Subject: small caged quadcopter for inspection work

Hello,

Our crews inspect building services: ventilation ducts, conduits and the voids above ceilings. Today they use ladders and cut hatches. We want a caged inspection quadcopter that one person flies by its camera picture. We expect to take 500 a year, as a middle-priced working tool.

It has to pass along a 200 mm round duct and weigh no more than 200 g ready to fly. One charge should give about three and a half minutes in the air (0.06 h). It must run on four-cell, 14.8 V lithium-polymer packs with XT30 plugs, because that is what our chargers take. Packs are changed on site by hand, without tools.

The pilot's goggles receive 5.8 GHz video and the hand controller works at 2.4 GHz. We also need 4K recording on board, on a microSD card. The places are dark, so it carries its own light. Camera and light are set separately by hand before a flight and must stay put: the camera from 10° down to 30° up, the light from 30° down to 15° up.

It will stand on a bare floor for take-off and rub along walls and ceilings. A flat surface must never reach the propellers. It will also fall. After 2.5 m onto concrete it should fly again. Sites are dry but dusty, from -10 to 40 °C.

We understand you assemble small aircraft yourselves, with an electronics bench, machining, sheet work, printing and composites in house, and the usual outside suppliers for castings, mouldings, springs, boards, cable sets and coatings.

Please tell us plainly where the design falls short.

Regards,
Head of field inspection

The designer's answer:

**What the duct and the fall ask for**

Two lines of the brief set the scale: the 200 mm duct and the 2.5 m fall. I budget 150 g, but the pieces add up to about 167 g, so I use the higher figure for loads. The fall then brings 0.167 × 9.81 × 2.5 = 4.1 J. If the cage gives 10 mm, the mean force is 410 N and everything inside sees about 250 g. The peak lies higher, up to double if the cage springs evenly.

Propeller size comes next. A 2.5-inch propeller (63.5 mm), with 10 mm between neighbours, puts the motors 52 mm from the centre and the tips at 84 mm. With 9 mm outside them for the cage, the craft is 186 mm wide, which leaves 7 mm a side in the duct. A 40 mm propeller fits easily but needs about 27% more ideal hover power than a 51 mm one. I take the two-inch size, 51 mm across the tips, with motors at ±30.5 mm. The tips reach 68.6 mm from the centre and the cage becomes 156 mm across.

A cage that turns freely on gimbals would roll nicely along walls. It needs extra rings and bearings inside the same 200 mm, and its ribs would pass across the picture. A fixed cage also serves as landing gear. I flatten its poles at 68.4 mm, so it stands level and is 137 mm high.

**Where the battery can go**

The pack is 28 × 53 × 21 mm. Hung under the hub, its corner at (14, 26.5) would be 17 mm from a rotor axis, well inside the 25.5 mm disc and at blade height. So it lies on the floor of the lower cage, on a ladder of four bars sunk into the crown. The strap round the ladder stays 3 mm off the ground, and the pack slides out through the rear window.

The motors hang under the frame. With the propellers on top, the light's lead, which comes down from the crown to the front right arm (right as seen from in front), would cross a disc. Below, they leave the arms free for the small boards.

**One ring, two equal shells**

The frame ends in a hoop that both cage halves clamp. Four M2 screws with lock nuts do the clamping. Six thread-forming screws share the load at the sides, nose and tail. The lugs are arranged so that a half turned over fits its twin, so one mould makes both, at 1,000 shots a year.

No rib of this size stays elastic in the fall. Take 100 N on a rib 50 mm long with fixed ends: 625 N mm on a section of 2.0 × 3.2 mm gives 180 MPa, against about 25 MPa yield for polypropylene. So I want a material that bends without cracking: an impact copolymer of PP, with a notched Charpy value of at least 6 kJ/m² at -20 °C. Sintered nylon is less tough at notches. The ribs taper from 2.7 mm at the equator to 1.4 mm at the poles, because the windows draw out of a two-plate mould with 0.55° of draft.

The frame must be stiff instead. A cut carbon plate would need a separate ring, prongs for the camera bracket, socket holder and board seats, and it conducts under the electronics. I mould all of these in one piece of PA6-GF30. A motor with propeller and screws weighs about 8 g, so in the fall it pulls with 19 N. With the hub held still, the arm's thin outer part, 5.2 mm wide with two rims, sees about 200 N mm and 60 MPa. But the hub itself hangs on the arms and two slim struts. If it sinks with the motors, that part sees 19 N × 23 mm = 440 N mm and 130 MPa, while the moist material bears roughly 100 MPa. The inner part, 7.5 mm wide, is no better off: the ring screw holds the arm 29 mm beyond the motor, and 19 N × 29 mm = 550 N mm on a section modulus of 3.8 mm³ gives 145 MPa. So the whole arm needs deeper rims, with at least 130 / 100 = 1.3 times its present section modulus in the outer part and 145 / 100 = 1.45 times in the inner, and more once the hub's own load and the peak above the mean force are worked in, and the longer lever that comes with the larger cage called for below. Below the inner part the rims have to clear the motor leads, and above it the sleeved boards, which lie only 1 mm over the present ones. A drop test must then settle this.

**Rotors and current**

I estimate hover at 3 mN m and 25,500 rpm for each rotor. Full thrust is at 48,000 rpm, which gives (48/25.5)² = 3.5 times the weight and takes about 10.5 mN m. A bought 1205 outrunner at 5,000 rpm per volt gives 1.9 mN m per ampere: about 2 A in hover and 5.8 A at peak with the idle current. That is too near its 6 A for an estimate: the current has to be measured, and the top speed lowered if it runs over. There is no gearing. Two 1.5 × 4 × 2 mm ball bearings carry the shaft. The speed controllers hold the motors to 12.2 V, since a full pack would overrun them.

The pack, 450 mAh at 75 C, can give 34 A against a 21 A peak, behind a 25 A fuse. Hover takes about 4 A in all. With 80% of the charge used, that is 5.4 minutes. At a working average of 6 A it is 0.36 / 6 = 0.06 h.

Plugs for 6 A would add weight and board area, so the twelve 24 AWG motor leads rise through windows in the hub and are soldered straight into the flight board. The price is handwork, and the recorder must come off to change a motor.

**Boards, radios and leads**

The flight board floats on silicone grommets in cups of the frame, with the recorder 5.8 mm above it. Receiver and light switch sit in sleeves on the front arms. The video transmitter is tied to the right strut, and its aerial stands against a rib on the right side. The control antenna has a post at the tail. The same post carries a clip that keeps the pack's leads outside the discs. The pack's plug meets an XT30 socket that lies in a cradle of the frame, against a stop and on a key, so that plugging in doesn't load the solder joints.

**Two tilts that stay where they are put**

Servos would add mass for a setting made before take-off. Both tilts are hinges braked by squeezed rubber. At the camera I estimate 22 N under each screw: 2 × 22 × 0.3 × 1.85 mm = 24 N mm, while the 4 g head's own weight makes about 0.1 N mm. A bar behind the camera stops it at 15° down and 35° up. The light swings 30° each way about a setting of 10° down.

The light takes 3 W. Its bar is milled from aluminium to spread that heat. With 22 cm² of surface and about 15 W/m²K, convection and radiation together, it would rise about 91 K in still air. So it has to be cut to 30% while the rotors stand, which gives 27 K; the model doesn't show that control yet.

At 500 a year the camera bracket, antenna post and light lugs are printed in PA12 powder. Their shapes would need slides in a mould.

**Putting it together**

The motors go under the frame first, then the flight board, whose top is still open for soldering. Radios, spacers, recorder, camera, antenna post and propellers follow. The finished airframe drops into the lower half and the upper half closes over it. The light is pushed onto the front ribs and tied, so it comes off without opening the cage. The battery goes in last.

**Check against the brief**

- 200 mm duct: met with the present cage. The aerial's tip stands outside the ball; cage and aerial together fit a 170 mm circle. Flown level and dead centre, the tip clears the duct by 8 mm.
- 200 g: met with the present cage, at about 167 g by summation, though over my own 150 g budget.
- 0.06 h: not shown. The sum comes out at just 0.06 h, on an assumed 6 A. The current has to be measured in flight and the time tested, above all in the cold; if it falls short, the pack must hold more charge.
- 14.8 V packs with XT30: met. Changing them by hand: missed. It needs no tools, but fingers reach the plug past the antenna post and press each lead into its clip. The plug is also the only hard disconnect, and a hand that pulls it while a rotor runs on is beside the blades. Plug and socket must move to where they are joined and parted from outside the cage; the antenna post and the leads' course have to be worked out again for that.
- 5.8 GHz video, 2.4 GHz control, 4K on microSD: met with bought units as far as the bands and the recording go. Which video system the goggles use, and which protocol the hand controller, has still to be asked.
- Camera 10° down to 30° up: met, 15° and 35°. Looking fully down, the cage ring comes into the lower part of the picture.
- Light 30° down to 15° up: met, 40° and 20°. The friction of both tilts is to be tested.
- Standing on the floor: met on the flat pole, whose ribs bear at least 23 mm from the middle, with the mass centre 4 mm off it.
- Flat surfaces and propellers: met when rubbing along a wall, missed in a hard fall. The gap is 9 mm with the craft level, but only 2 to 3 mm when a flat face lies across a lower corner window, and in a fall the ribs bend further than that. Rubbing at full thrust, 3.5 × 1.64 = 5.7 N, bends a rib only about 0.6 mm. The cage must grow and get a rib across each corner window, until the gap, there and at the equator, exceeds its give in the fall, which I put at 10 mm; that costs weight, room in the duct and time in the air, and all three verdicts above have to be worked out again for it. A pipe or rod can enter a window and reach a blade. That stays open: the buyer must say whether the cage has to keep these out too, which would take smaller windows.
- Fall of 2.5 m: missed on paper, since the frame's arms may crack as they are; to be tested once they are stronger. Ribs will take a set. Light and aerial stand outside the ball: pitched forward more than about 15°, the light meets a wall first, and rolled toward the aerial's side more than about 6°, the aerial does. Either can so take the first blow of a fall, and the larger cage must shelter both.
- -10 to 40 °C: to be tested. The flight board would not bear full throttle for long, so its heating has to be worked out and the speed controllers set to throttle back in time.
- Dust: to be tested. The motors are open, and bearing shields are their only seals.
- 500 a year: met, with two moulds.
- Middle price: not costed. Pieces, moulds and bench hours have to be added up before release.

The mass centre lies about 4 mm ahead of the middle. The pack can be slid back under its strap to trim it.

**Open points**

The model that follows doesn't have these changes yet, and each of them holds up its release:

- the pack's plug within reach from outside
- the larger cage with its added ribs, and shelter for light and aerial
- the stronger arms
- the controls that dim the light while the rotors stand and throttle the motors back before the flight board overheats

design.py (build123d, millimetres) builds the pieces and their assembly, and ends with product, the parts list, where each made piece names the folder of its shop programs. Its other words: bodies: what moves as one, the first standing still; joins: how the copies of a body hold; joints: a tree, each at 0 in the pose drawn; holds_by: the pair that keeps a setting, or hand, or load; loose: taken away before the rest moves; stops: copies that meet at the end of a range; cables: drawn only; order: each copy with the way it comes from, and how far; show: about six seconds of the product at work; in_place: wound, tied or threaded where it sits; yearly: how many are made in a year; spec: the ratings, loads, sizes and flows of such a product; drives: what moves each axis; tools: tool points with their payload; balances: it walks, flies, swims or balances. Part 1 of 2:

FILE: design.py
import functools
import math

from build123d import *

# Cage and frame are drawn about the middle of the equator; the camera looks along -y.

# ---------------------------------------------------------------- cage
CAGE_D = 156
POLE, POLE_BLEND = 68.4, 15  # the flats, above and below the equator
RIB_OUT, RIB_IN = 76.8, 73.6  # the ribs lie between two spheres
RIB_DEPTH = RIB_OUT - RIB_IN
RIB_W = 2.7  # at the equator; the draft thins them toward the poles
RIB_ROUND, WINDOW_CORNER, WINDOW_SWEEP = 0.6, 1.6, 4.5
DRAFT = 0.55
RING_H, RING_SEAT, SKIRT_IN = 3.5, 1.7, 76.3
RIB_FOOT_ANGLES, RIB_FOOT_ARC, RIB_FOOT_H = (16.6, 30.2), 2.9, 2
LUG_CIRCLE, LUG_D, LUG_RISE = 72.5, 5.6, 0.2  # radius of the ring of screws; the lugs on it
SIDE_BOSS_D, SIDE_RISE = 4.4, 1
FOOT_X = 9  # the pairs of lugs at nose and tail
FOOT_Y = math.sqrt(LUG_CIRCLE**2 - FOOT_X**2)
M2, M2_CLEAR, M2_PILOT = 2, 2.4, 1.6
PLAY, LEAD_IN = 0.3, 0.3  # a side, between moulded or sintered pieces
RING_SCREW_L, FOOT_SCREW_L, SIDE_SCREW_L, MOUNT_SCREW_L = 12, 7, 10, 8
SPIGOT_D, SPIGOT_H, SPIGOT_SEAT_D, SPIGOT_SEAT_H = 3.4, 0.6, 3.8, 0.7  # the frame's side bosses clock the halves by cones
FLANGE_D, LOCK_NUT_H, FLANGE_NUT_H = 4.7, 2.8, 3  # standard M2 flanged screws and lock nuts
# Rib centre lines in plan, in one quarter: the end arch, the corner arch and the side arch, from the ring inward.
LINK_Y = 44  # the links between end and corner arch, which carry the light
ARCH_FOOT, ARCH_KNEE, ARCH_TOP, ARCH_MID = (19.5, 84), (26.3, LINK_Y), (15.5, 25.5), (0, 23.7)
CORNER_FOOT, CORNER_KNEE, CORNER_PEAK, CORNER_LINK, CORNER_END = (35.3, 78), (42, LINK_Y), (42.7, 40), (50.5, 36.5), (78, 34.5)
SIDE_FOOT, SIDE_LINK, SIDE_TOP, SIDE_MID = (84, 23), (46.5, 21.5), (26.3, 9.7), (23, 0)
BEYOND = (70, 70)
RAIL_X, RUNG_Y, BAR_W, LADDER_Z, LADDER_H = 10, 8, 1.5, 61.2, 3  # the sunken ladder in the crown
RAIL_RUN, RUNG_RUN = (19.5, 23.4, 24.9), (16.5, 23.8, 25.8)  # end of the level part, of the ramp, and of the bar
EQUATOR = POLE  # above the floor

# ---------------------------------------------------------------- frame
HOOP_IN, HOOP_OUT = 73.8, 75.9  # clamped between the cage's halves
MOTOR_XY = 30.5
MOTOR_R = MOTOR_XY * math.sqrt(2)
ARMS = (225, 315, 45, 135)  # front left, front right, rear right, rear left
FRAME_LOW, FRAME_WEB, FRAME_RIM, RIM_W = -RING_SEAT, 0, 1, 1
ARM_W, TIP_W, MOTOR_PAD, MOTOR_PAD_R = 7.5, 5.2, 15, 5
HUB, HUB_R, HUB_OPENING = 38, 5, 16
TONGUE_W, TONGUE_END = 13, 42.5  # seat of the power socket
NOSE_W, NOSE_END, NOSE_TIE_Y = 2.6, 33, -29.5  # the tab to which the camera's cable is tied
STRUT_W, STRUT_LOW, STRUT_TOP, STRUT_FORK, STRUT_END = 2.2, -1.2, 1.3, 50.5, (71.3, 22.8)
BOSS_D, MOUNT_D = 5, 4.8
CAMERA_MOUNT, POST_MOUNT = (5, -48.5), (FOOT_X, 66.3)  # screws of the camera bracket and the antenna post, on prongs of the hoop
MOUNT_TOP = MOUNT_SCREW_L - RING_SEAT
STACK = 25.5  # standard M2 board pattern
STACK_BOSS_D, STACK_BOSS_LOW, STACK_BOSS_TOP, STACK_SCREW_L = 5, -2.5, 1.2, 18

# ---------------------------------------------------------------- motor 1205 and propeller
MOTOR_PCD, PROP_PCD, SHAFT_D = 9, 5, 1.5  # standard faces of the motor
MOTOR_BASE_D, MOTOR_BASE_H, MOTOR_TUBE_D, MOTOR_TUBE_H = 12.6, 2.4, 5.2, 10.9
BEARING_D, BEARING_H, BEARING_Z = 4, 2, (1.2, 8.9)  # 681XZZ
STATOR_D, STATOR_Z, STATOR_H, TEETH, TOOTH_W = 12.4, 5.6, 5, 9, 1.2
MAGNETS, MAGNET_T, AIR_GAP = 12, 1.2, 0.2
BELL_D, YOKE_Z, YOKE_H, BELL_CAP, MOTOR_H = 16.8, 5.2, 7, 2.5, 14
PROP_PITCH, BLADES, PROP_HUB_D, PROP_HUB_H = 48, 4, 9, 5.6  # a two-inch propeller
BLADE_Z, BLADE_ROOT_ANGLE = -2.2, 36
# place along the chord from the trailing edge, share of the thickness, and camber as a share of the chord
AEROFOIL = ((0, 0.25, 0), (0.3, 0.65, 0.035), (0.65, 1, 0.045), (0.9, 0.75, 0.02), (1, 0.3, 0))
# radius, chord, thickness and sweep of the blade's sections
BLADE = ((3.6, 4.6, 1.1, 0), (6.5, 5.8, 0.9, 0), (10, 8.2, 0.75, 0.2), (14, 9.6, 0.65, 0.3), (18, 9.4, 0.55, 0), (21.5, 7.6, 0.5, -0.6), (24, 4.8, 0.4, -1.3), (25.3, 2.4, 0.35, -1.9))
SPIN = (1, -1, 1, -1)  # seen from above: 1 is anticlockwise
PROP_ANGLES = (14, -26, -25, -12)

# ---------------------------------------------------------------- board stack
FLIGHT_W, FLIGHT_R, FLIGHT_T, FLIGHT_Z, FLIGHT_HOLE = 32, 3, 1.6, 3.2, 3  # under the recorder, mostly
GROMMET_D, GROMMET_LIP = 4.6, 0.8
CUP_D, CUP_BORE, CUP_DEPTH = 6.4, 5, 1.4  # on the frame's stack bosses; they locate the flight board by its grommets
SPACER_D, SPACER_BORE, SPACER_H = 5, 2, 5  # standard silicone tube
SPACER_Z = FLIGHT_Z + FLIGHT_T + GROMMET_LIP
RECORDER_W, RECORDER_T, RECORDER_Z = 29, 1, SPACER_Z + SPACER_H
EDGES = (180, 270, 0, 90)  # the flight board's edges that face the four arms
FLIGHT_TAB, FLIGHT_TAB_ROOT = (18, 11), 1  # over the rear left arm, for the battery's leads and the capacitor
PHASE_AT, PHASE_PITCH, PHASE_HOLE = (13.7, -4), 2.5, 1  # along and across each arm: the plated holes in which its motor's leads are soldered
PHASE_WINDOW, PHASE_WINDOW_X = (4.8, 9), 13.4  # the leads' way up through the hub
MOUTH, MOUTH_SIDE = 15.5, 5.2  # of the sockets on the board's top: along and across their arms
SIGNAL_SOCKET_H, SIGNAL_SOCKET_L, SIGNAL_PITCH = 2.9, 4.25, 1  # standard JST SH
USB, USB_PROUD = (7.5, 2.5, 5), 1  # standard micro-B
SOCKET_WALL, SOCKET_FLOOR, PLUG_GRIP, PLUG_TIGHT = 0.4, 1.2, 2, 0.04
RECORDER_PADS = [(-4.8 - k * 1.4, 16.8) for k in range(3)]
RECORDER_SOCKET = (3.5, 13.5)  # its mouth, under the recorder
BATTERY_PADS, BATTERY_HOLE = [(0.9, 24.6), (5.9, 24.6)], 1.8
CAPACITOR_D, CAPACITOR_H, CAPACITOR_XY, CAPACITOR_PITCH = 6.3, 11, (-5.2, 21.4), 2.5
XT30_W, XT30_H, XT30_L, XT30_GRIP, XT30_PITCH, XT30_Y = 10.2, 5.2, 10.5, 5.5, 5, 32  # standard XT30
XT30_CUP, XT30_WAIST, XT30_WAIST_AT, XT30_CORNER, XT30_PLUG_L = (2.4, 3), (2.6, 0.4), 3, 1.4, 8  # solder cups; the groove across its wide faces
CRADLE_L, CRADLE_TOP, CRADLE_STOP, CRADLE_WALL = 9, 3, 2.2, 1.2  # the power socket lies against a stop, between cheeks and on a key
CLIP_Y, CLIP_Z, CLIP_T, CLIP_SLOT, CLIP_MOUTH, CLIP_WALL = 61, -15.5, 3, (5.2, 2.6), 2, 1.5  # keeps the pack's 18 AWG leads off the propellers

# ---------------------------------------------------------------- radios and light switch
TAPE_T, TAPE = 2, (11, 5)  # lies on the floor of an arm's channel
VTX_TAPE_T, VTX_TAPE = 0.8, (11, 7)
SLEEVE_T, SLEEVE_ROOM, SLEEVE_GRIP = 0.3, 2.2, 0.08
SMALL_T = 0.8
SMALL_Z = FRAME_WEB + TAPE_T + SLEEVE_T  # underside of the sleeved boards
RECEIVER, RECEIVER_R = (14, 11), 31
SWITCH, SWITCH_CORNER, SWITCH_R = (28, 10.5), 1, 39
BUTTON_X, BUTTON_WINDOW = -7.5, 6
SWITCH_IN, SWITCH_OUT = [(-12.6, 2), (-12.6, 0), (-12.6, -2)], [(12.6, 1), (12.6, -1)]
VTX, VTX_X, VTX_TIE_X, VTX_CAN_H = (19, 15), 53, 52, 1.6
VTX_Z = STRUT_TOP + VTX_TAPE_T
VTX_SOCKET, BEAD = (7.8, 3, 2.6, 2.6, 1.3), (3.4, 6.5, 3.2)  # the aerial's socket, and the bead of glue over it
AERIAL_X, AERIAL_Z, COAX_D = 70, 13.5, 1.8
AERIAL = ((COAX_D, 20), (5.4, 12), (3.2, 11.5))  # diameter and length of stem, sleeve and whip
AERIAL_TIE_Z = 20
POST_W, POST_T, POST_Y, POST_TOP = 12.6, 3.2, 66.4, 17
DIPOLE, DIPOLE_Z, DIPOLE_RECESS = (6.4, 15.4, 0.2), 7.7, (8.6, 16, 0.6)  # standard flexible dipole, which needs no ground plane
ANTENNA_TIE_R = 62  # holds its lead in the rear left arm's channel
TIE_W, TIE_T, TIE_HEAD = 1.8, 0.8, (3.6, 3.3, 2.6)  # standard miniature cable tie

# ---------------------------------------------------------------- camera
CAMERA_Y, CAMERA_Z = -60, 10.3  # its tilt axis
CAMERA_W, CAMERA_BACK = 14, 6.3  # standard nano camera
CAMERA_UP, CAMERA_DOWN = 35, 15
LENS_THREAD, LENS_D, LENS_FRONT = 8, 9.6, 12.8
CAP_D, CAP_L, CAP_WALL = 11.7, 5, 1
INSERT_D, INSERT_L = 3.2, 2.8  # its brass side threads
CAMERA_NOTCH = (10, 1.8, 0.8)  # the recess from which its cable leaves
CHEEK_T, CHEEK_EYE_D, CHEEK_TOE, STOP_BAR_T = 2.8, 6, -65.5, 1.8
CHEEK_X = CAMERA_W / 2 + PLAY  # inner faces of the cheeks, and of the prongs under them
BASE_T, KEEL = 1.3, (2, 2)  # the bracket's base, and the pilot under it
CAMERA_WASHER_D, CAMERA_WASHER_GAP = 4.8, 0.65  # a rubber washer is squeezed under each screw's flange, and brakes the tilt
CAMERA_CABLE_D = 1.6

# ---------------------------------------------------------------- light
LIGHT_Y, LIGHT_Z, LIGHT_DIP, LIGHT_SWING = -58, 58.7, 10, 30
LIGHT_L, LIGHT_H, LIGHT_T = 54, 12.6, 6.5
PIVOT_UP, PIVOT_BACK = 2.5, 2.1  # above the bar's middle; from its back
PIVOT_DEPTH, PIVOT_DRILL = 5, 6.5  # tapped and drilled length
LIGHT_POCKET, LIGHT_POCKET_R, LIGHT_POCKET_DEPTH, LIGHT_CHAMFER, LIGHT_CORNER = (51.6, 10.6), 1.6, 2.4, 0.3, 0.6
LED_BOARD, LED_BOARD_R, LED_BOARD_T = (51.2, 10.2), 1.5, 1
LED_COLUMNS, LED_PITCH, LED_FIRST, LED_ROW = 8, 5.8, -22.4, 2.4
LED_PLACES = [(LED_FIRST + k * LED_PITCH, y) for y in (LED_ROW, -LED_ROW) for k in range(LED_COLUMNS)]
LED, RESISTOR, RESISTOR_AT = (3.5, 2.8, 0.7), (3.2, 6.3, 0.6), (22.8, -0.7)  # standard 2835 and 2512
LEAD_X, LEAD_SLOT = LED_FIRST + 6 * LED_PITCH, (9, 6)  # the lead is plugged in through the back
JAM_NUT_H, EYE_D, EYE_T, FINGER_T = 1, 8, 2, 2.6
RUBBER_D, RUBBER_BORE, RUBBER_T, RUBBER_GAP = 7, 2.1, 0.8, 0.7  # the washers are squeezed into the gap
EYE_X = LIGHT_L / 2 + JAM_NUT_H + RUBBER_GAP
SADDLE_ANGLE, SADDLE_WALL, SADDLE_SLOT, SADDLE_DEPTH, SADDLE_BEVEL = 31, 2.2, 1.65, 4.2, 25  # the slot is a push fit on the link
LUG_FOOT, LUG_FOOT_Z = (-49.8, -47.5), (50, 57)  # stands on the end arch, so that the lug can't rock on its link

# ---------------------------------------------------------------- battery
BATTERY, BATTERY_CAP = (28, 53, 21), 0.6
MAT, MAT_R, MAT_T = (23, 38), 3, 1
BATTERY_Z = MAT_T - LADDER_Z
STRAP_W, STRAP_T = 10, 1.2

ON_BASE = (Align.CENTER, Align.CENTER, Align.MIN)
HANGING = (Align.CENTER, Align.CENTER, Align.MAX)
QUARTERS = ((1, 1), (-1, 1), (-1, -1), (1, -1))


def sin(angle):
    return math.sin(math.radians(angle))


def cos(angle):
    return math.cos(math.radians(angle))


def tan(angle):
    return math.tan(math.radians(angle))


def polar(radius, angle):
    return radius * cos(angle), radius * sin(angle)


def flip(points, sx=1, sy=1):
    return [(sx * x, sy * y) for x, y in points]


def across_x(half):
    """A run of points, and back along its mirror image in x."""
    return list(half) + flip([p for p in half[::-1] if p[0]], -1, 1)


def across_y(half):
    return list(half) + flip([p for p in half[::-1] if p[1]], 1, -1)


def turned(profile):
    """A solid of revolution about z, from its (radius, z) outline."""
    with BuildPart() as part:
        with BuildSketch(Plane.XZ):
            Polygon(*profile, align=None)
        revolve(axis=Axis.Z)
    return part.part


RING_SCREWS = [polar(LUG_CIRCLE, a) for a in ARMS]
SIDE_SCREWS = [(LUG_CIRCLE, 0), (-LUG_CIRCLE, 0)]
NOSE_SCREWS, TAIL_SCREWS = across_x([(FOOT_X, -FOOT_Y)]), across_x([(FOOT_X, FOOT_Y)])
CAGE_SCREWS = RING_SCREWS + SIDE_SCREWS + NOSE_SCREWS + TAIL_SCREWS
CAMERA_MOUNTS, POST_MOUNTS = across_x([CAMERA_MOUNT]), across_x([POST_MOUNT])
STACK_HOLES = [(sx * STACK / 2, sy * STACK / 2) for sx, sy in QUARTERS]
FLIGHT_CORNERS = [(sx * FLIGHT_W / 2, sy * FLIGHT_W / 2, FLIGHT_R) for sx, sy in QUARTERS]
FLIGHT_CORNERS[1:1] = [(s * FLIGHT_TAB[0] / 2, FLIGHT_W / 2 + out * FLIGHT_TAB[1], FLIGHT_R if out else FLIGHT_TAB_ROOT) for s, out in ((1, 0), (1, 1), (-1, 1), (-1, 0))]
PHASE_PADS = [(PHASE_AT[0], PHASE_AT[1] + k * PHASE_PITCH) for k in (-1, 0, 1)]
STACK_SCREWS = [polar(STACK / math.sqrt(2), a + 45) for a in ARMS]
MOTOR_HOLES = [polar(MOTOR_PCD / 2, a + 45) for a in ARMS]
PROP_HOLES = [(PROP_PCD / 2, 0), (-PROP_PCD / 2, 0)]
CROWN = [ARCH_MID, ARCH_TOP, ARCH_KNEE, CORNER_KNEE, CORNER_PEAK, CORNER_LINK, SIDE_LINK, SIDE_TOP, SIDE_MID]
WINDOWS = [
    across_x(across_y(CROWN)),
    across_x([ARCH_FOOT, ARCH_KNEE, ARCH_TOP, ARCH_MID]),
    across_y([SIDE_FOOT, SIDE_LINK, SIDE_TOP, SIDE_MID]),
    [ARCH_FOOT, ARCH_KNEE, CORNER_KNEE, CORNER_FOOT],
    [CORNER_FOOT, CORNER_PEAK, CORNER_LINK, CORNER_END, BEYOND],
    [CORNER_END, CORNER_LINK, SIDE_LINK, SIDE_FOOT]]


def rib_half_width(z):
    return RIB_W / 2 - z * tan(DRAFT)


# ================================================================ cage
def dome(depth=0):
    """The ribs' outer skin, a half ball with a flat pole; or the same, so much further in."""
    radius, top = RIB_OUT - depth, POLE - depth
    shoulder = (math.sqrt(radius**2 - top**2), top)
    with BuildPart() as part:
        with BuildSketch(Plane.XZ) as section:
            with BuildLine():
                Polyline(shoulder, (0, top), (0, 0), (radius, 0))
                RadiusArc((radius, 0), shoulder, -radius)
            make_face()
            fillet(section.vertices().group_by(Axis.Y)[-1].sort_by(Axis.X)[-1], POLE_BLEND - depth)
        revolve(axis=Axis.Z)
    return part.part


def window(nodes, height=POLE + 1):
    """The drafted opening between the ribs that run through these nodes."""
    points = [Vector(*p) for p in nodes]
    if sum(a.cross(b).Z for a, b in zip(points, points[1:] + points[:1])) < 0:
        points.reverse()
    corners, turns = [], []
    for before, point, after in zip(points[-1:] + points, points, points[1:] + points[:1]):
        a, b = (point - before).normalized(), (after - point).normalized()
        corners.append(point + Vector(-(a + b).Y, (a + b).X) * (rib_half_width(height) / (1 + a.dot(b))))
        turns.append(a.get_angle(b))
    sides = [(a - b).length for a, b in zip(corners, corners[-1:] + corners)]
    sweeps = [min(0.45 * a, 0.45 * b, WINDOW_SWEEP) for a, b in zip(sides, sides[1:] + sides[:1])]
    radii = [sweep / tan(turn / 2) if turn < 57 else WINDOW_CORNER for sweep, turn in zip(sweeps, turns)]
    with BuildPart() as part:
        with BuildSketch():
            with BuildLine():
                FilletPolyline(*corners, radius=radii, close=True)
            make_face()
        extrude(amount=height)
        draft(part.faces().sort_by(Axis.Z)[1:-1], Plane.XY.offset(height), -DRAFT)
    return part.part


def lugs(places, grow=0):
    """Plan of the screw lugs, each flaring into the ring."""
    radius = LUG_D / 2 + grow
    with BuildSketch() as plan:
        for x, y in places:
            with Locations(Location((x, y), math.degrees(math.atan2(y, x)))):
                Circle(radius)
                Polygon(*across_y([(-0.6 * radius, 0.78 * radius), (2, 1.5 * radius)]), align=None)
    return plan.sketch


def ladder_bar(run):
    """A bar of the crown's ladder, along x: level in the middle, ramping up to the ribs at its ends."""
    level, ramp, end = run
    under, top = POLE - RIB_DEPTH, POLE - RIB_ROUND - 0.1
    side = [(level, LADDER_Z), (ramp, under), (end, under), (end, top), (ramp - 0.8, top), (level - 1, LADDER_Z + LADDER_H)]
    with BuildPart() as bar:
        with BuildSketch(Plane.XZ) as outline:
            Polygon(*across_x(side), align=None)
            fillet([v for v in outline.vertices() if round(abs(v.X), 2) in (round(level - 1, 2), round(ramp - 0.8, 2))], 2)
        extrude(amount=BAR_W / 2, both=True)
        draft(bar.faces().filter_by(Axis.Y), Plane.XY.offset(under), DRAFT)
    return bar.part


def spigot(diameter, height):
    """A cone above and below the hoop, or its seat."""
    return turned(across_y([(0, RING_SEAT + height), (diameter / 2 - LEAD_IN, RING_SEAT + height), (diameter / 2, RING_SEAT)]))


@functools.cache
def make_cage_half():
    """Drawn pole up; the lower half is the same moulding, turned over, nose for tail.

    Its nose and side lugs take a thread, its tail lugs let a screw pass; so every screw grips the half that its tip reaches."""
    skin, hollow, room = dome(), dome(RIB_DEPTH + 1), dome(RIB_DEPTH)
    outlines = {frozenset(flip(w, *q)): flip(w, *q) for w in WINDOWS for q in QUARTERS}
    openings = [window(w) for w in outlines.values()]
    lug_plan, rung, rail, cone = lugs(CAGE_SCREWS), ladder_bar(RUNG_RUN), ladder_bar(RAIL_RUN), spigot(SPIGOT_SEAT_D, SPIGOT_SEAT_H)
    with BuildPart() as half:
        add(skin)
        add(hollow, mode=Mode.SUBTRACT)
        split(bisect_by=Plane.XY.offset(RING_H - 1))
        add(openings, mode=Mode.SUBTRACT)
        back = skin.shell()
        fillet([e for e in half.edges(Select.NEW) if (e @ 0.5).Z > RING_H - 0.9 and back.distance_to(e @ 0.5) < 0.001], RIB_ROUND)
        # The ring: a skirt that meets the other half's, and a seat for the frame's hoop.
        with BuildSketch(Plane.XZ) as ring:
            Polygon((SKIRT_IN + 0.1, 0), (CAGE_D / 2, 0), (CAGE_D / 2 - 0.4, RING_H), (RIB_IN - 1, RING_H), (RIB_IN - 1, RING_SEAT), (SKIRT_IN - 0.1, RING_SEAT), align=None)
            fillet(ring.vertices().group_by(Axis.Y)[-1].sort_by(Axis.X)[-1], RIB_ROUND)
        revolve(axis=Axis.Z)
        for angle in [end + s * a for a in RIB_FOOT_ANGLES for s in (1, -1) for end in (90, 270)]:
            with BuildSketch(Plane.XZ.rotated((0, 0, angle - RIB_FOOT_ARC / 2))):
                Polygon((RIB_IN - 1, RING_H - 0.5), (RIB_OUT - 0.3, RING_H - 0.5), (RIB_OUT - 0.9, RING_H + RIB_FOOT_H), (RIB_IN - 1, RING_H + RIB_FOOT_H), align=None)
            revolve(axis=Axis.Z, revolution_arc=RIB_FOOT_ARC)
        add(room, mode=Mode.SUBTRACT)
        with BuildSketch(Plane.XY.offset(RING_SEAT)):
            add(lug_plan)
        extrude(amount=RING_H - RING_SEAT)
        with Locations([(x, y, RING_H) for x, y in RING_SCREWS]):
            Cylinder(LUG_D / 2 - 0.3, LUG_RISE, align=ON_BASE)
        with Locations([(x, y, RING_H) for x, y in SIDE_SCREWS]):
            Cylinder(SIDE_BOSS_D / 2, SIDE_RISE, align=ON_BASE)
        with Locations(RING_SCREWS + TAIL_SCREWS):
            Cylinder(M2_CLEAR / 2, RING_H + LUG_RISE, align=ON_BASE, mode=Mode.SUBTRACT)
        with Locations(SIDE_SCREWS + NOSE_SCREWS):
            Cylinder(M2_PILOT / 2, RING_H + SIDE_RISE, align=ON_BASE, mode=Mode.SUBTRACT)
        with Locations(SIDE_SCREWS):
            add(cone, mode=Mode.SUBTRACT)
        with Locations((0, RUNG_Y), (0, -RUNG_Y)):
            add(rung)
        with Locations((RAIL_X, 0), (-RAIL_X, 0)):
            add(rail, rotation=(0, 0, 90))
    return half.part


# ================================================================ frame
def cradle():
    """Holds the power socket: a stop takes the plug's push, a key in the socket's groove its pull."""
    front, inside = XT30_Y - CRADLE_WALL, TONGUE_W / 2 - CRADLE_WALL
    with BuildPart() as part:
        with BuildSketch(Plane.XZ.offset(-front)):
            for s in (1, -1):
                Polygon(*flip([(inside, FRAME_WEB), (TONGUE_W / 2, FRAME_WEB), (TONGUE_W / 2, CRADLE_TOP), (inside + LEAD_IN, CRADLE_TOP), (inside, CRADLE_TOP - LEAD_IN)], s)[::s], align=None)
        extrude(amount=-CRADLE_L)
        with Locations((0, front + CRADLE_WALL / 2, FRAME_WEB)):
            Box(2 * inside, CRADLE_WALL, CRADLE_STOP, align=ON_BASE)
        with Locations((0, XT30_Y + XT30_WAIST_AT, FRAME_WEB)):
            Box(2 * inside, XT30_WAIST[0] - PLAY, FRAME_RIM + XT30_WAIST[1], align=ON_BASE)
    return part.part


def grommet_cup():
    """Its floor is the top of a stack boss."""
    bore, top = CUP_BORE / 2, STACK_BOSS_TOP + CUP_DEPTH
    return turned([(0, FRAME_WEB), (CUP_D / 2, FRAME_WEB), (CUP_D / 2, top), (bore + LEAD_IN, top), (bore, top - LEAD_IN), (bore, STACK_BOSS_TOP), (0, STACK_BOSS_TOP)])


def make_frame():
    seat, cone, cup = cradle(), spigot(SPIGOT_D, SPIGOT_H), grommet_cup()
    with BuildSketch() as plan:
        RectangleRounded(HUB, HUB, HUB_R, rotation=45)
        RectangleRounded(TONGUE_W, TONGUE_END, 2, align=(Align.CENTER, Align.MIN))
        with PolarLocations(0, 4, 45):
            Rectangle(MOTOR_R, ARM_W, align=(Align.MIN, Align.CENTER))
            Rectangle(LUG_CIRCLE + 2, TIP_W, align=(Align.MIN, Align.CENTER))
        with PolarLocations(MOTOR_R, 4, 45):
            RectangleRounded(MOTOR_PAD, MOTOR_PAD, MOTOR_PAD_R)
        necks = [v for v in plan.vertices() if any(abs(abs(abs(v.X) - abs(v.Y)) - w / math.sqrt(2)) < 0.01 for w in (ARM_W, TIP_W)) and Vector(v).length < 60]
        fillet(necks, 2.5)
    with BuildPart() as struts:
        with BuildSketch(Plane.XY.offset(STRUT_LOW)):
            for s in (1, -1):
                for a, b in [((HUB / 2 + 4.5, 0), (STRUT_FORK, 0))] + [((STRUT_FORK, 0), end) for end in across_y([STRUT_END])]:
                    SlotArc(Edge.make_line(*flip([a, b], s)), STRUT_W)
            Circle(HOOP_OUT - 0.5, mode=Mode.INTERSECT)
        extrude(amount=STRUT_TOP - STRUT_LOW)
        chamfer(struts.edges().group_by(Axis.Z)[-1], 0.35)
    with BuildPart() as frame:
        with BuildSketch(Plane.XY.offset(FRAME_LOW)):
            add(plan.sketch)
        extrude(amount=FRAME_RIM - FRAME_LOW)
        with BuildSketch(Plane.XY.offset(FRAME_WEB)):  # a rim runs round arms, pads and hub
            add(plan.sketch)
            offset(amount=-RIM_W)
        extrude(amount=FRAME_RIM, mode=Mode.SUBTRACT)
        fillet(frame.edges().group_by(Axis.Z)[-1], 0.35)
        add(struts.part)
        with BuildSketch():
            Circle(HOOP_OUT)
            Circle(HOOP_IN, mode=Mode.SUBTRACT)
            with PolarLocations(LUG_CIRCLE, 8):
                Circle(BOSS_D / 2)
            with Locations(NOSE_SCREWS + TAIL_SCREWS):
                Circle(BOSS_D / 2)
            # Two prongs at the nose, joined behind the camera, and two short ones at the tail.
            nose, cross = across_x([(CHEEK_X + CHEEK_T / 2, -FOOT_Y)]), across_x([(CHEEK_X + CHEEK_T / 2, CAMERA_MOUNT[1])])
            for a, b in [*zip(nose, cross), cross, *zip(TAIL_SCREWS, POST_MOUNTS)]:
                SlotArc(Edge.make_line(a, b), CHEEK_T)
            with Locations(CAMERA_MOUNTS + POST_MOUNTS):
                Circle(MOUNT_D / 2)
        extrude(amount=RING_SEAT, both=True)
        with Locations(SIDE_SCREWS):
            add(cone)
        with BuildSketch(Plane.XY.offset(FRAME_LOW)):
            SlotArc(Edge.make_line((0, -HUB / 2 - 5), (0, NOSE_W / 2 - NOSE_END)), NOSE_W)
        extrude(amount=FRAME_RIM - FRAME_LOW)
        with Locations([(x, y, STACK_BOSS_LOW) for x, y in STACK_SCREWS]):
            Cylinder(STACK_BOSS_D / 2, STACK_BOSS_TOP - STACK_BOSS_LOW, align=ON_BASE)
        with Locations(STACK_SCREWS):
            add(cup)
        add(seat)
        with BuildSketch():
            Circle(HUB_OPENING / 2)
            with Locations(RING_SCREWS + STACK_SCREWS + CAMERA_MOUNTS + POST_MOUNTS):
                Circle(M2_CLEAR / 2)
            with PolarLocations(LUG_CIRCLE, 4):
                Circle(M2_PILOT / 2)
            with Locations(NOSE_SCREWS + TAIL_SCREWS):
                Circle(M2_PILOT / 2)
            with PolarLocations(0, 4, 45), Locations((PHASE_WINDOW_X, PHASE_AT[1])):
                RectangleRounded(*PHASE_WINDOW, 1)
            with Locations([polar(MOTOR_R, a) for a in ARMS]):
                Circle(2)  # relief for the shaft's clip
                with Locations(MOTOR_HOLES):
                    Circle(M2_CLEAR / 2)
        extrude(amount=-STACK_BOSS_LOW, both=True, mode=Mode.SUBTRACT)
    return frame.part


# ================================================================ motor: mounting face on z = 0, bell toward +z
def make_motor_base():
    with BuildPart() as base:
        with BuildSketch():
            Circle(MOTOR_BASE_D / 2)
            with PolarLocations(MOTOR_BASE_D / 2 + 0.6, 4, 45):
                Circle(2, mode=Mode.SUBTRACT)
            with Locations(MOTOR_HOLES):
                Circle(M2 / 2, mode=Mode.SUBTRACT)
        extrude(amount=MOTOR_BASE_H)
        Cylinder(MOTOR_TUBE_D / 2, MOTOR_TUBE_H, align=ON_BASE)
        Cylinder(BEARING_D / 2 - 0.4, MOTOR_TUBE_H, align=ON_BASE, mode=Mode.SUBTRACT)
        Cylinder(BEARING_D / 2, BEARING_Z[0] + BEARING_H, align=ON_BASE, mode=Mode.SUBTRACT)
        with Locations((0, 0, BEARING_Z[1])):
            Cylinder(BEARING_D / 2, BEARING_H, align=ON_BASE, mode=Mode.SUBTRACT)
    return base.part


def make_motor_stator():
    with BuildPart() as stator:
        with BuildSketch(Plane.XY.offset(STATOR_Z)):
            Circle(STATOR_D / 2)
            Circle(STATOR_D / 2 - 0.5, mode=Mode.SUBTRACT)
            with PolarLocations(STATOR_D / 2, TEETH, 180 / TEETH):
                Rectangle(2, 1, mode=Mode.SUBTRACT)
            with PolarLocations(0, TEETH):
                Rectangle(STATOR_D / 2 - 0.2, TOOTH_W, align=(Align.MIN, Align.CENTER))
            Circle(MOTOR_TUBE_D / 2 + 0.8)
            Circle(MOTOR_TUBE_D / 2, mode=Mode.SUBTRACT)
        extrude(amount=STATOR_H)
    return stator.part


def make_motor_winding():
    inner, outer = MOTOR_TUBE_D / 2 + 1, STATOR_D / 2 - 0.7
    with BuildPart() as winding:
        for k in range(TEETH):
            with BuildSketch(Plane.YZ.rotated((0, 0, 360 * k / TEETH)).offset(inner)):
                with Locations((0, STATOR_Z + STATOR_H / 2 - 0.6)):
                    RectangleRounded(2.5, STATOR_H + 2.6, 1.1)
                with Locations((0, STATOR_Z + STATOR_H / 2)):
                    Rectangle(TOOTH_W, STATOR_H, mode=Mode.SUBTRACT)
            extrude(amount=outer - inner)
        with Locations((0, 0, STATOR_Z - 1.6)):  # the phases' end turns
            Torus(inner + 1.2, 0.5)
    return winding.part


def make_motor_bearing():
    bore, outside = SHAFT_D / 2, BEARING_D / 2
    face = [(bore, 0), (bore + 0.35, 0), (bore + 0.35, 0.15), (outside - 0.35, 0.15), (outside - 0.35, 0), (outside, 0)]
    return turned(face + [(r, BEARING_H - z) for r, z in face[::-1]])


def make_motor_magnets():
    inner = STATOR_D / 2 + AIR_GAP
    with BuildPart() as magnets:
        with BuildSketch(Plane.XY.offset(STATOR_Z - 0.3)):
            Circle(inner + MAGNET_T + 0.1)
            Circle(inner, mode=Mode.SUBTRACT)
            with PolarLocations(inner, MAGNETS):
                Rectangle(2 * MAGNET_T - 0.3, 0.7, mode=Mode.SUBTRACT)
        extrude(amount=STATOR_H + 0.6)
    return magnets.part


def make_motor_bell():
    outside, inside, top = BELL_D / 2, STATOR_D / 2 + AIR_GAP + MAGNET_T + 0.1, YOKE_Z + YOKE_H
    shell = turned([(inside, YOKE_Z), (outside - 0.2, YOKE_Z), (outside, YOKE_Z + 0.2), (outside, top), (outside - 0.9, top + 0.9), (PROP_HUB_D / 2, MOTOR_H - 0.4), (PROP_HUB_D / 2, MOTOR_H),
                    (SHAFT_D / 2, MOTOR_H), (SHAFT_D / 2, MOTOR_TUBE_H + 0.05), (1.1, MOTOR_TUBE_H + 0.05), (1.1, MOTOR_H - BELL_CAP), (inside, MOTOR_H - BELL_CAP)])
    with BuildPart() as bell:
        add(shell)
        with BuildSketch(Plane.XY.offset(MOTOR_H)):
            with PolarLocations(5.9, 6, 30):  # cooling windows
                SlotOverall(4, 2.2, rotation=90)
            with Locations(PROP_HOLES):
                Circle(M2 / 2)
        extrude(amount=-BELL_CAP, mode=Mode.SUBTRACT)
    return bell.part


def make_motor_shaft():
    r, end = SHAFT_D / 2, MOTOR_H + PROP_HUB_H - 0.5
    return turned([(0, 0.2), (r, 0.2), (r, 0.6), (r - 0.2, 0.6), (r - 0.2, 0.9), (r, 0.9), (r, end - 0.2), (r - 0.2, end), (0, end)])


def make_motor_clip():
    with BuildPart() as clip:
        with BuildSketch(Plane.XY.offset(0.6)):
            Circle(1.5)
            Circle(SHAFT_D / 2 - 0.2, mode=Mode.SUBTRACT)
            Rectangle(2, 0.9, align=(Align.MIN, Align.CENTER), mode=Mode.SUBTRACT)
        extrude(amount=0.3)
    return clip.part


def make_motor_washer():
    return turned([(SHAFT_D / 2, 0.9), (1.1, 0.9), (1.1, BEARING_Z[0]), (SHAFT_D / 2, BEARING_Z[0])])


# ================================================================ propeller: its seat on z = 0, hanging down
def chord_line(radius, chord, sweep, hand):
    """Trailing and leading edge of a blade that lies along x, as (y, z)."""
    angle = min(math.degrees(math.atan(PROP_PITCH / (2 * math.pi * radius))), BLADE_ROOT_ANGLE)
    return [(hand * (sweep + s * chord / 2 * cos(angle)), BLADE_Z + s * chord / 2 * sin(angle)) for s in (-1, 1)]


def propeller(hand):
    with BuildPart() as blade:
        for radius, chord, thickness, sweep in BLADE:
            (y0, z0), (y1, z1) = chord_line(radius, chord, sweep, hand)
            rise = thickness * chord / abs(y1 - y0)
            back, face = ([(y0 + t * (y1 - y0), z0 + t * (z1 - z0) + camber * chord + s * depth / 2 * rise) for t, depth, camber in AEROFOIL] for s in (1, -1))
            with BuildSketch(Plane.YZ.offset(radius)):
                with BuildLine():
                    Spline(*back)
                    Line(back[-1], face[-1])
                    Spline(*face[::-1])
                    Line(face[0], back[0])
                make_face()
        loft()
    with BuildPart() as prop:
        Cylinder(PROP_HUB_D / 2, PROP_HUB_H, align=HANGING)
        draft(prop.faces().filter_by(GeomType.CONE) + prop.faces().filter_by(GeomType.CYLINDER), Plane.XY, -1)
        with PolarLocations(0, BLADES):
            add(blade.part)
        Cylinder(SHAFT_D / 2, PROP_HUB_H, align=HANGING, mode=Mode.SUBTRACT)  # standard T-mount: 1.5 shaft, two M2
        Cone(SHAFT_D / 2, SHAFT_D / 2 + LEAD_IN, LEAD_IN, align=HANGING, mode=Mode.SUBTRACT)
        with Locations(PROP_HOLES):
            Cylinder(M2 / 2 + 0.05, PROP_HUB_H, align=HANGING, mode=Mode.SUBTRACT)
    return prop.part


def make_propeller_ccw():
    return propeller(1)


def make_propeller_cw():
    return propeller(-1)


# ================================================================ boards
def bare_board(size, corner, thickness, *holes):
    """Holes are given in sets: their places, and their diameter."""
    with BuildPart() as board:
        with BuildSketch():
            RectangleRounded(*size, corner)
            for places, diameter in holes:
                with Locations(places):
                    Circle(diameter / 2, mode=Mode.SUBTRACT)
        extrude(amount=thickness)
    return board.part


def blocks(parts, z):
    """Parts on a bought board: (x, y, length, width, height) each; a negative height hangs."""
    return [Pos(x, y, z + h / 2) * Box(l, w, abs(h), mode=Mode.PRIVATE) for x, y, l, w, h in parts]


def make_flight_board():
    with BuildPart() as board:
        with BuildSketch():
            with BuildLine():
                FilletPolyline(*[(x, y) for x, y, _ in FLIGHT_CORNERS], radius=[r for *_, r in FLIGHT_CORNERS], close=True)
            make_face()
            with Locations(STACK_HOLES):
                Circle(FLIGHT_HOLE / 2, mode=Mode.SUBTRACT)
            with Locations(BATTERY_PADS):
                Circle(BATTERY_HOLE / 2, mode=Mode.SUBTRACT)
            with PolarLocations(0, len(EDGES)), Locations(PHASE_PADS):
                Circle(PHASE_HOLE / 2, mode=Mode.SUBTRACT)
        extrude(amount=FLIGHT_T)
    return board.part


def make_switch_board():
    return bare_board(SWITCH, SWITCH_CORNER, SMALL_T)


def make_led_board():
    return bare_board(LED_BOARD, LED_BOARD_R, LED_BOARD_T)


def make_led():
    with BuildPart() as led:
        Box(*LED, align=ON_BASE)
        fillet(led.edges().filter_by(Axis.Z), 0.3)
    return led.part


def make_light_resistor():
    with BuildPart() as resistor:
        Box(*RESISTOR, align=ON_BASE)
        chamfer(resistor.edges().group_by(Axis.Z)[-1], 0.1)
    return resistor.part


def make_grommet():
    bore, waist, flange = M2 / 2, FLIGHT_HOLE / 2, GROMMET_D / 2
    low, top = STACK_BOSS_TOP - FLIGHT_Z, FLIGHT_T + GROMMET_LIP
    return turned([(bore, low), (flange - 0.3, low), (flange, low + 0.3), (flange, 0), (waist, 0), (waist, FLIGHT_T), (flange, FLIGHT_T), (flange - 0.2, top), (bore, top)])


def make_spacer():
    with BuildPart() as spacer:
        Cylinder(SPACER_D / 2, SPACER_H, align=ON_BASE)
        Cylinder(SPACER_BORE / 2, SPACER_H, align=ON_BASE, mode=Mode.SUBTRACT)
    return spacer.part


def make_recorder():
    board = bare_board((RECORDER_W, RECORDER_W), 1.7, RECORDER_T, (STACK_HOLES, 2.2))
    chips = [(-8.3, 3, 2.2, 2.2, 0.8), (-8, -1.5, 2, 3, 0.9), (-6, -10.5, 2.6, 2.6, 0.9), (-8.3, -6, 2, 2, 0.7), (2.5, -11.6, 3.2, 2, 1), (7, -11.6, 2, 2, 1.1), (4, 10.8, 4, 3, 0.9)]
    under = [(1, 1, 11, 11, -1.2), (-7, -11.7, 4.5, 3.5, -2), (7, -11.7, 4.5, 3.5, -2)]  # processor and sockets
    with BuildPart() as recorder:
        add(board)
        add(blocks(chips, RECORDER_T) + blocks(under, 0))
    return recorder.part


def make_recorder_coil():
    return bare_board((5.2, 5.2), 0.4, 1.5)


def make_recorder_pins():
    """The legs on one side of the black package."""
    with BuildPart() as legs:
        with BuildSketch(Plane.XZ):
            Polygon((0, 0), (1, 0), (1, 0.2), (0.55, 0.2), (0.45, 0.9), (0, 0.9), align=None)
        extrude(amount=2.1, both=True)
        with Locations((0.6, 0, 0.05)), GridLocations(0, 1.27, 1, 3):
            Box(1.2, 0.85, 1, align=ON_BASE, mode=Mode.SUBTRACT)
    return legs.part


def make_card_socket():
    with BuildPart() as socket:
        Box(14, 13, 1.7, align=ON_BASE)
        with Locations((1, 0, 0.3)):  # standard microSD card, 15 x 11 x 1, pushed home
            Box(15, 11, 1, align=ON_BASE)
        with Locations((-3, 3.5, 1.4), (-4.5, -5, 1.4)):
            Box(4, 0.7, 0.3, align=ON_BASE, mode=Mode.SUBTRACT)
        with Locations((5.6, 0.4, 1.4)), GridLocations(0, 1.1, 1, 8):  # windows over the contacts
            Box(1.4, 0.6, 0.3, align=ON_BASE, mode=Mode.SUBTRACT)
    return socket.part


def make_recorder_button():
    with BuildPart() as button:
        Box(2.6, 4.4, 1.5, align=ON_BASE)
        with Locations((-1.5, 0, 0.4)):
            Box(0.8, 1.8, 0.8, align=ON_BASE)
    return button.part


def make_recorder_passives():
    """The rows of small resistors and capacitors beside the card socket."""
    with BuildPart() as rows:
        with BuildSketch():
            Rectangle(17, 0.2)
            with GridLocations(1.35, 0, 13, 1):
                Rectangle(0.6, 1.3)
        extrude(amount=0.45)
    return rows.part


def make_receiver():
    board = bare_board(RECEIVER, 1, SMALL_T)
    with BuildPart() as receiver:
        add(board)
        add(blocks([(1.5, -1.5, 5, 5, 1), (-3.5, -2, 3, 3, 0.9), (-1.5, 3.4, 4, 2.4, 1.6), (4.6, 3, 2.6, 2.6, 1.3)], SMALL_T))
    return receiver.part


def sleeve(size):
    length, width = size
    with BuildPart() as tube:
        with BuildSketch(Plane.YZ):
            with Locations((0, (SMALL_T + SLEEVE_ROOM) / 2)):
                RectangleRounded(width + 2 * SLEEVE_T, SMALL_T + SLEEVE_ROOM + 2 * SLEEVE_T, 0.8)
                Rectangle(width - SLEEVE_GRIP, SMALL_T + SLEEVE_ROOM, mode=Mode.SUBTRACT)
        extrude(amount=length / 2, both=True)
    return tube.part


def make_receiver_sleeve():
    return sleeve(RECEIVER)


def make_switch_sleeve():
    plain = sleeve((SWITCH[0] - 5, SWITCH[1]))
    with BuildPart() as tube:
        add(plain)
        with Locations((BUTTON_X, 0, SMALL_T)):  # punched over the button
            Cylinder(BUTTON_WINDOW / 2, 2 * SLEEVE_ROOM, align=ON_BASE, mode=Mode.SUBTRACT)
    return tube.part


def make_tape():
    return bare_board(TAPE, 0.5, TAPE_T)


def make_transmitter_tape():
    return bare_board(VTX_TAPE, 0.5, VTX_TAPE_T)


def make_transmitter():
    board = bare_board(VTX, 0.8, SMALL_T)
    with BuildPart() as transmitter:
        add(board)
        add(blocks([(-6.5, 3.5, 3, 3, 1), (-6.5, -3.5, 3, 4, 1.2), (-8.3, 0, 1, 2, 0.6), VTX_SOCKET], SMALL_T))
    return transmitter.part


def make_transmitter_can():
    with BuildPart() as can:
        Box(10, VTX[1] - 1, VTX_CAN_H, align=ON_BASE)
        fillet(can.edges().group_by(Axis.Z)[-1], 0.4)
    return can.part


def make_glue_bead():
    with BuildPart() as bead:
        Box(*BEAD, align=ON_BASE)
        fillet(bead.edges().filter_by_position(Axis.Z, 0.1, BEAD[2] + 1), 1.2)
        Box(*VTX_SOCKET[2:], align=ON_BASE, mode=Mode.SUBTRACT)
    return bead.part


def make_aerial():
    (stem, a), (tube, b), (whip, c) = AERIAL
    return turned([(0, 0), (stem / 2, 0), (stem / 2, a - 1), (tube / 2, a), (tube / 2, a + b - 1), (whip / 2, a + b), (whip / 2, a + b + c), (0.7, a + b + c), (0.7, a + b + c - 1), (0, a + b + c - 1)])


def make_control_antenna():
    return bare_board(DIPOLE[:2], 0.5, DIPOLE[2])


def make_capacitor():
    r = CAPACITOR_D / 2
    top = CAPACITOR_H
    return turned([(0, 0), (r - 0.2, 0), (r, 0.2), (r, top - 2), (r - 0.3, top - 1.6), (r, top - 1.2), (r, top - 0.3), (r - 0.3, top), (0, top)])


# ================================================================ connectors: the socket's back on z = 0, its plug from +z
def cavity(size, tight=0):
    """Section of a socket's inside, keyed by a slot in one wall."""
    width, height, _ = size
    with BuildSketch() as section:
        Rectangle(width - 2 * SOCKET_WALL + tight, height - 2 * SOCKET_WALL + tight)
        Rectangle(width / 4, height / 2, align=(Align.CENTER, Align.MIN))
    return section.sketch


def wire_socket(size):
    inside = cavity(size)
    with BuildPart() as socket:
        Box(*size, align=ON_BASE)
        with BuildSketch(Plane.XY.offset(SOCKET_FLOOR)):
            add(inside)
        extrude(amount=size[2], mode=Mode.SUBTRACT)
    return socket.part


def wire_plug(size):
    inside = cavity(size, PLUG_TIGHT)
    with BuildPart() as plug:
        with BuildSketch(Plane.XY.offset(SOCKET_FLOOR)):
            add(inside)
        extrude(amount=size[2] - SOCKET_FLOOR)
        chamfer(plug.edges().group_by(Axis.Z)[0], 0.2)
        with Locations((0, 0, size[2])):
            Box(size[0], size[1] - 0.2, PLUG_GRIP, align=ON_BASE)
    return plug.part


def signal_size(ways):
    return (ways + 2) * SIGNAL_PITCH, SIGNAL_SOCKET_H, SIGNAL_SOCKET_L

def make_usb_socket():
    width, height, length = USB
    with BuildPart() as socket:
        with BuildSketch() as shell:
            Polygon(*across_x([(width / 2 - 0.8, -height / 2), (width / 2, -0.3), (width / 2, height / 2)]), align=None)
        extrude(amount=length)
        with BuildSketch(Plane.XY.offset(SOCKET_FLOOR)):
            add(shell.sketch)
            offset(amount=-0.3)
            with Locations((0, 0.3)):
                Rectangle(5, 0.6, mode=Mode.SUBTRACT)
        extrude(amount=length, mode=Mode.SUBTRACT)
    return socket.part


def xt30_outline(inset=0):
    """Standard XT30 section, keyed by the two cut corners at its minus."""
    w, h = XT30_W / 2 - inset, XT30_H / 2 - inset
    return Polygon(*across_y([(w, h), (XT30_CORNER - w, h), (-w, h - XT30_CORNER)]), align=None)


def xt30_body(length):
    """With its solder cups under z = 0, and a groove across each wide face."""
    with BuildPart() as body:
        with BuildSketch():
            xt30_outline()
        extrude(amount=length)
        with GridLocations(XT30_PITCH, 0, 2, 1):
            Cylinder(XT30_CUP[0] / 2, XT30_CUP[1], align=HANGING)
        with Locations((0, XT30_H / 2, XT30_WAIST_AT), (0, -XT30_H / 2, XT30_WAIST_AT)):
            Box(XT30_W, 2 * XT30_WAIST[1], XT30_WAIST[0], mode=Mode.SUBTRACT)
    return body.part


def make_power_socket():
    body = xt30_body(XT30_L)
    with BuildPart() as socket:
        add(body)
        with BuildSketch(Plane.XY.offset(XT30_L)):
            xt30_outline(0.6)
            with GridLocations(XT30_PITCH, 0, 2, 1):
                Circle(1, mode=Mode.SUBTRACT)
        extrude(amount=-XT30_GRIP, mode=Mode.SUBTRACT)
    return socket.part


def make_battery_plug():
    body = xt30_body(XT30_PLUG_L)
    with BuildPart() as plug:
        add(body)
        with BuildSketch(Plane.XY.offset(XT30_PLUG_L)):
            xt30_outline(0.6)
            with GridLocations(XT30_PITCH, 0, 2, 1):
                Circle(1, mode=Mode.SUBTRACT)
        extrude(amount=XT30_GRIP)
    return plug.part


# ================================================================ camera: origin on its tilt axis
def stop_face(back, top, up, down):
    """Where a flat stop stands behind a tilting back: its distance from the axis, and how far below the axis it ends."""
    distance = back * cos(up) + top * sin(up)
    return distance, (distance * cos(down) - back) / sin(down)


def make_camera_bracket():
    """Stands on the frame's prongs, its keel between them, and is screwed from below."""
    bar_y = CAMERA_Y + CAMERA_BACK / cos(CAMERA_UP)  # the camera's back meets the bar's upper edge looking up, its lower edge looking down
    bar_h = ((bar_y - CAMERA_Y) * cos(CAMERA_DOWN) - CAMERA_BACK) / sin(CAMERA_DOWN)
    eye, mount_y = CHEEK_EYE_D / 2, CAMERA_MOUNT[1]
    keel_y = mount_y - MOUNT_D / 2 - PLAY - KEEL[0]
    with BuildPart() as bracket:
        for x in (CHEEK_X, -CHEEK_X - CHEEK_T):
            with BuildSketch(Plane.YZ.offset(x)):
                Polygon((CHEEK_TOE, RING_SEAT), (mount_y, RING_SEAT), (mount_y, RING_SEAT + BASE_T), (bar_y + STOP_BAR_T, CAMERA_Z - bar_h), (bar_y + STOP_BAR_T, CAMERA_Z),
                        (CAMERA_Y - eye + 0.1, CAMERA_Z), (CHEEK_TOE, RING_SEAT + 0.6), align=None)
                with Locations((CAMERA_Y, CAMERA_Z)):
                    Circle(eye)
                    Circle(M2_CLEAR / 2, mode=Mode.SUBTRACT)
            extrude(amount=CHEEK_T)
        with BuildSketch(Plane.XZ.offset(-CAMERA_Y)):  # lead-in for the camera
            Polygon(*across_x([(CHEEK_X, CAMERA_Z + eye - 2 * LEAD_IN), (CHEEK_X + 2 * LEAD_IN, CAMERA_Z + eye)]), align=None)
        extrude(amount=eye, both=True, mode=Mode.SUBTRACT)
        with Locations((0, bar_y + STOP_BAR_T / 2, CAMERA_Z)):
            Box(2 * CHEEK_X, STOP_BAR_T, bar_h, align=HANGING)
        with Locations((0, (keel_y + mount_y) / 2, RING_SEAT)):
            Box(2 * CHEEK_X, mount_y - keel_y, BASE_T, align=ON_BASE)
        with Locations((0, keel_y + KEEL[0] / 2, RING_SEAT)):
            Box(2 * (CHEEK_X - PLAY), *KEEL, align=HANGING)
        chamfer(bracket.edges().group_by(Axis.Z)[0], 0.5)
        with Locations([(x, y, RING_SEAT) for x, y in CAMERA_MOUNTS]):
            Cylinder(MOUNT_D / 2, MOUNT_TOP - RING_SEAT, align=ON_BASE)
            Cylinder(M2_PILOT / 2, MOUNT_TOP - RING_SEAT, align=ON_BASE, mode=Mode.SUBTRACT)
    return bracket.part


def make_camera_body():
    with BuildPart() as body:
        with BuildSketch(Plane.XZ.offset(-CAMERA_BACK)):
            RectangleRounded(CAMERA_W - 0.2, CAMERA_W, 1.5)
        extrude(amount=CAMERA_BACK + 0.5)
        with BuildSketch(Plane.XZ.offset(0.5)):
            RectangleRounded(CAMERA_W - 0.2, CAMERA_W, 1.5)
        with BuildSketch(Plane.XZ.offset(2.2)):
            RectangleRounded(10.5, 11.5, 3)
        loft()
        with BuildSketch(Plane.XZ):
            Circle(LENS_THREAD / 2 + 1)
        extrude(amount=4.6)
        Cylinder(2.1, CAMERA_W, rotation=(0, 90, 0))
        with BuildSketch(Plane.XZ.offset(1.8 - CAMERA_BACK)):  # seam of the back cover
            Rectangle(2 * CAMERA_W, 2 * CAMERA_W)
            RectangleRounded(CAMERA_W - 0.8, CAMERA_W - 0.6, 1.2, mode=Mode.SUBTRACT)
        extrude(amount=0.3, mode=Mode.SUBTRACT)
        with BuildSketch(Plane.XZ.offset(1 - CAMERA_BACK)):  # room of the sensor board
            Rectangle(11.5, 11.5)
        extrude(amount=2.8, mode=Mode.SUBTRACT)
        with BuildSketch(Plane.XZ.offset(-3)):  # standard M8 lens thread
            Circle(LENS_THREAD / 2)
        extrude(amount=9, mode=Mode.SUBTRACT)
        with Locations((CAMERA_W / 2, 0, 0), (-CAMERA_W / 2, 0, 0)):
            Cylinder(INSERT_D / 2, 2 * INSERT_L, rotation=(0, 90, 0), mode=Mode.SUBTRACT)
        with Locations((0, CAMERA_BACK - CAMERA_NOTCH[1] / 2, CAMERA_W / 2)):
            Box(*CAMERA_NOTCH, align=HANGING, mode=Mode.SUBTRACT)
    return body.part


def make_camera_insert():
    return turned([(M2 / 2, -INSERT_L), (INSERT_D / 2, -INSERT_L), (INSERT_D / 2, 0), (M2 / 2, 0)])


def make_camera_sensor():
    board = bare_board((11.5, 11.5), 0.5, 1)
    with BuildPart() as sensor:
        add(board)
        add(blocks([(0, 0, 6.5, 5, 0.9)], 1))
    return sensor.part


def make_camera_lens():
    """Along z, measured from the tilt axis."""
    barrel = turned([(0, -1), (LENS_THREAD / 2, -1), (LENS_THREAD / 2, 7.4), (LENS_D / 2, 8.2), (LENS_D / 2, LENS_FRONT), (3.8, LENS_FRONT), (3.8, LENS_FRONT - 1.2), (0, LENS_FRONT - 1.2)])
    with BuildPart() as lens:
        add(barrel)
        with BuildSketch(Plane.XY.offset(4.6)):  # knurled lock ring
            Circle(5.2)
            with PolarLocations(5.3, 32):
                Circle(0.3, mode=Mode.SUBTRACT)
        extrude(amount=1.8)
    return lens.part


def make_camera_glass():
    with BuildPart() as glass:
        with BuildSketch(Plane.XZ):
            with BuildLine():
                Polyline((0, 1.1), (0, 0), (3.8, 0), (3.8, 0.2))
                TangentArc((0, 1.1), (3.8, 0.2), tangent=(1, 0))
            make_face()
        revolve(axis=Axis.Z)
    return glass.part


def make_lens_cap():
    with BuildPart() as cap:
        with Locations((0, 0, CAP_WALL)):
            Cylinder(CAP_D / 2, CAP_L, align=HANGING)
        fillet(cap.edges().group_by(Axis.Z)[-1], 0.4)
        Cylinder(LENS_D / 2, CAP_L, align=HANGING, mode=Mode.SUBTRACT)
    return cap.part


def make_antenna_post():
    """Its plate drops between the frame's tail prongs, and its ears are screwed to them from below."""
    slot_x, slot_y = CLIP_SLOT
    clip_w, clip_back, clip_top = slot_x + 2 * CLIP_WALL, CLIP_Y + slot_y / 2, CLIP_Z + CLIP_T / 2
    with BuildPart() as post:
        with BuildSketch(Plane.XZ.offset(-POST_Y)) as plate:
            with Locations((0, -RING_SEAT)):
                Rectangle(POST_W, POST_TOP + RING_SEAT, align=(Align.CENTER, Align.MIN))
            fillet(plate.vertices().group_by(Axis.Y)[-1], 1.8)
            chamfer(plate.vertices().group_by(Axis.Y)[0], 1)
        extrude(amount=-POST_T)
        with BuildSketch(Plane.XY.offset(RING_SEAT)):  # ears
            with Locations((0, POST_Y)):
                Rectangle(2 * FOOT_X, 2, align=(Align.CENTER, Align.MIN))
            with Locations(POST_MOUNTS):
                Circle(MOUNT_D / 2)
                Circle(M2_PILOT / 2, mode=Mode.SUBTRACT)
        extrude(amount=MOUNT_TOP - RING_SEAT)
        with BuildSketch(Plane.XZ.offset(-POST_Y)):
            with Locations((0, DIPOLE_Z)):
                RectangleRounded(*DIPOLE_RECESS[:2], 1)
        extrude(amount=-DIPOLE_RECESS[2], mode=Mode.SUBTRACT)
        with BuildSketch(Plane.YZ):  # the clip's stalk
            Polygon((POST_Y, -RING_SEAT), (clip_back + 1, clip_top), (clip_back + 1, clip_top - CLIP_T), (clip_back + 1 + POST_T, clip_top - CLIP_T), (POST_Y + POST_T, -RING_SEAT), align=None)
        extrude(amount=clip_w / 2, both=True)
        with BuildSketch(Plane.XY.offset(CLIP_Z)):  # the soft leads are pushed in from the side, one by one
            with Locations((0, CLIP_Y)):
                RectangleRounded(clip_w, slot_y + 2 * CLIP_WALL, 0.5)
                SlotOverall(slot_x, slot_y, mode=Mode.SUBTRACT)
                Polygon(*across_y([(0, CLIP_MOUTH / 2), (clip_w / 2 - 0.8, CLIP_MOUTH / 2), (clip_w / 2, slot_y / 2)]), align=None, mode=Mode.SUBTRACT)
        extrude(amount=CLIP_T / 2, both=True)
    return post.part


# ================================================================ light
def make_light_housing():
    """Back on z = 0, shining toward +z, y up."""
    with BuildPart() as housing:
        Box(LIGHT_L, LIGHT_H, LIGHT_T, align=ON_BASE)
        chamfer(housing.edges().filter_by(Axis.Z), LIGHT_CORNER)
        chamfer(housing.edges().group_by(Axis.Z)[-1], LIGHT_CHAMFER)
        with BuildSketch(Plane.XY.offset(LIGHT_T)):
            RectangleRounded(*LIGHT_POCKET, LIGHT_POCKET_R)
        extrude(amount=-LIGHT_POCKET_DEPTH, mode=Mode.SUBTRACT)
        with BuildSketch():
            with Locations((LEAD_X, 0)):
                SlotOverall(*LEAD_SLOT)
        extrude(amount=LIGHT_T, mode=Mode.SUBTRACT)
        with Locations((LIGHT_L / 2, PIVOT_UP, PIVOT_BACK), (-LIGHT_L / 2, PIVOT_UP, PIVOT_BACK)):
            Cylinder(M2 / 2, 2 * PIVOT_DEPTH, rotation=(0, 90, 0), mode=Mode.SUBTRACT)
            Cylinder(M2_PILOT / 2, 2 * PIVOT_DRILL, rotation=(0, 90, 0), mode=Mode.SUBTRACT)
    return housing.part


LIGHT_PIVOT = Location((0, LIGHT_Y, LIGHT_Z), (LIGHT_DIP, 0, 0))
# The link that a lug straddles: its crown and its lowest edge, as distances from the y axis.
LINK_HALF = rib_half_width(52)
LINK_CROWN = math.sqrt((RIB_OUT - RIB_ROUND) ** 2 - (LINK_Y - LINK_HALF + RIB_ROUND) ** 2) + RIB_ROUND
LINK_KEEL = math.sqrt(RIB_IN**2 - (LINK_Y + LINK_HALF) ** 2)
SADDLE_HALF = SADDLE_SLOT / 2 + SADDLE_WALL
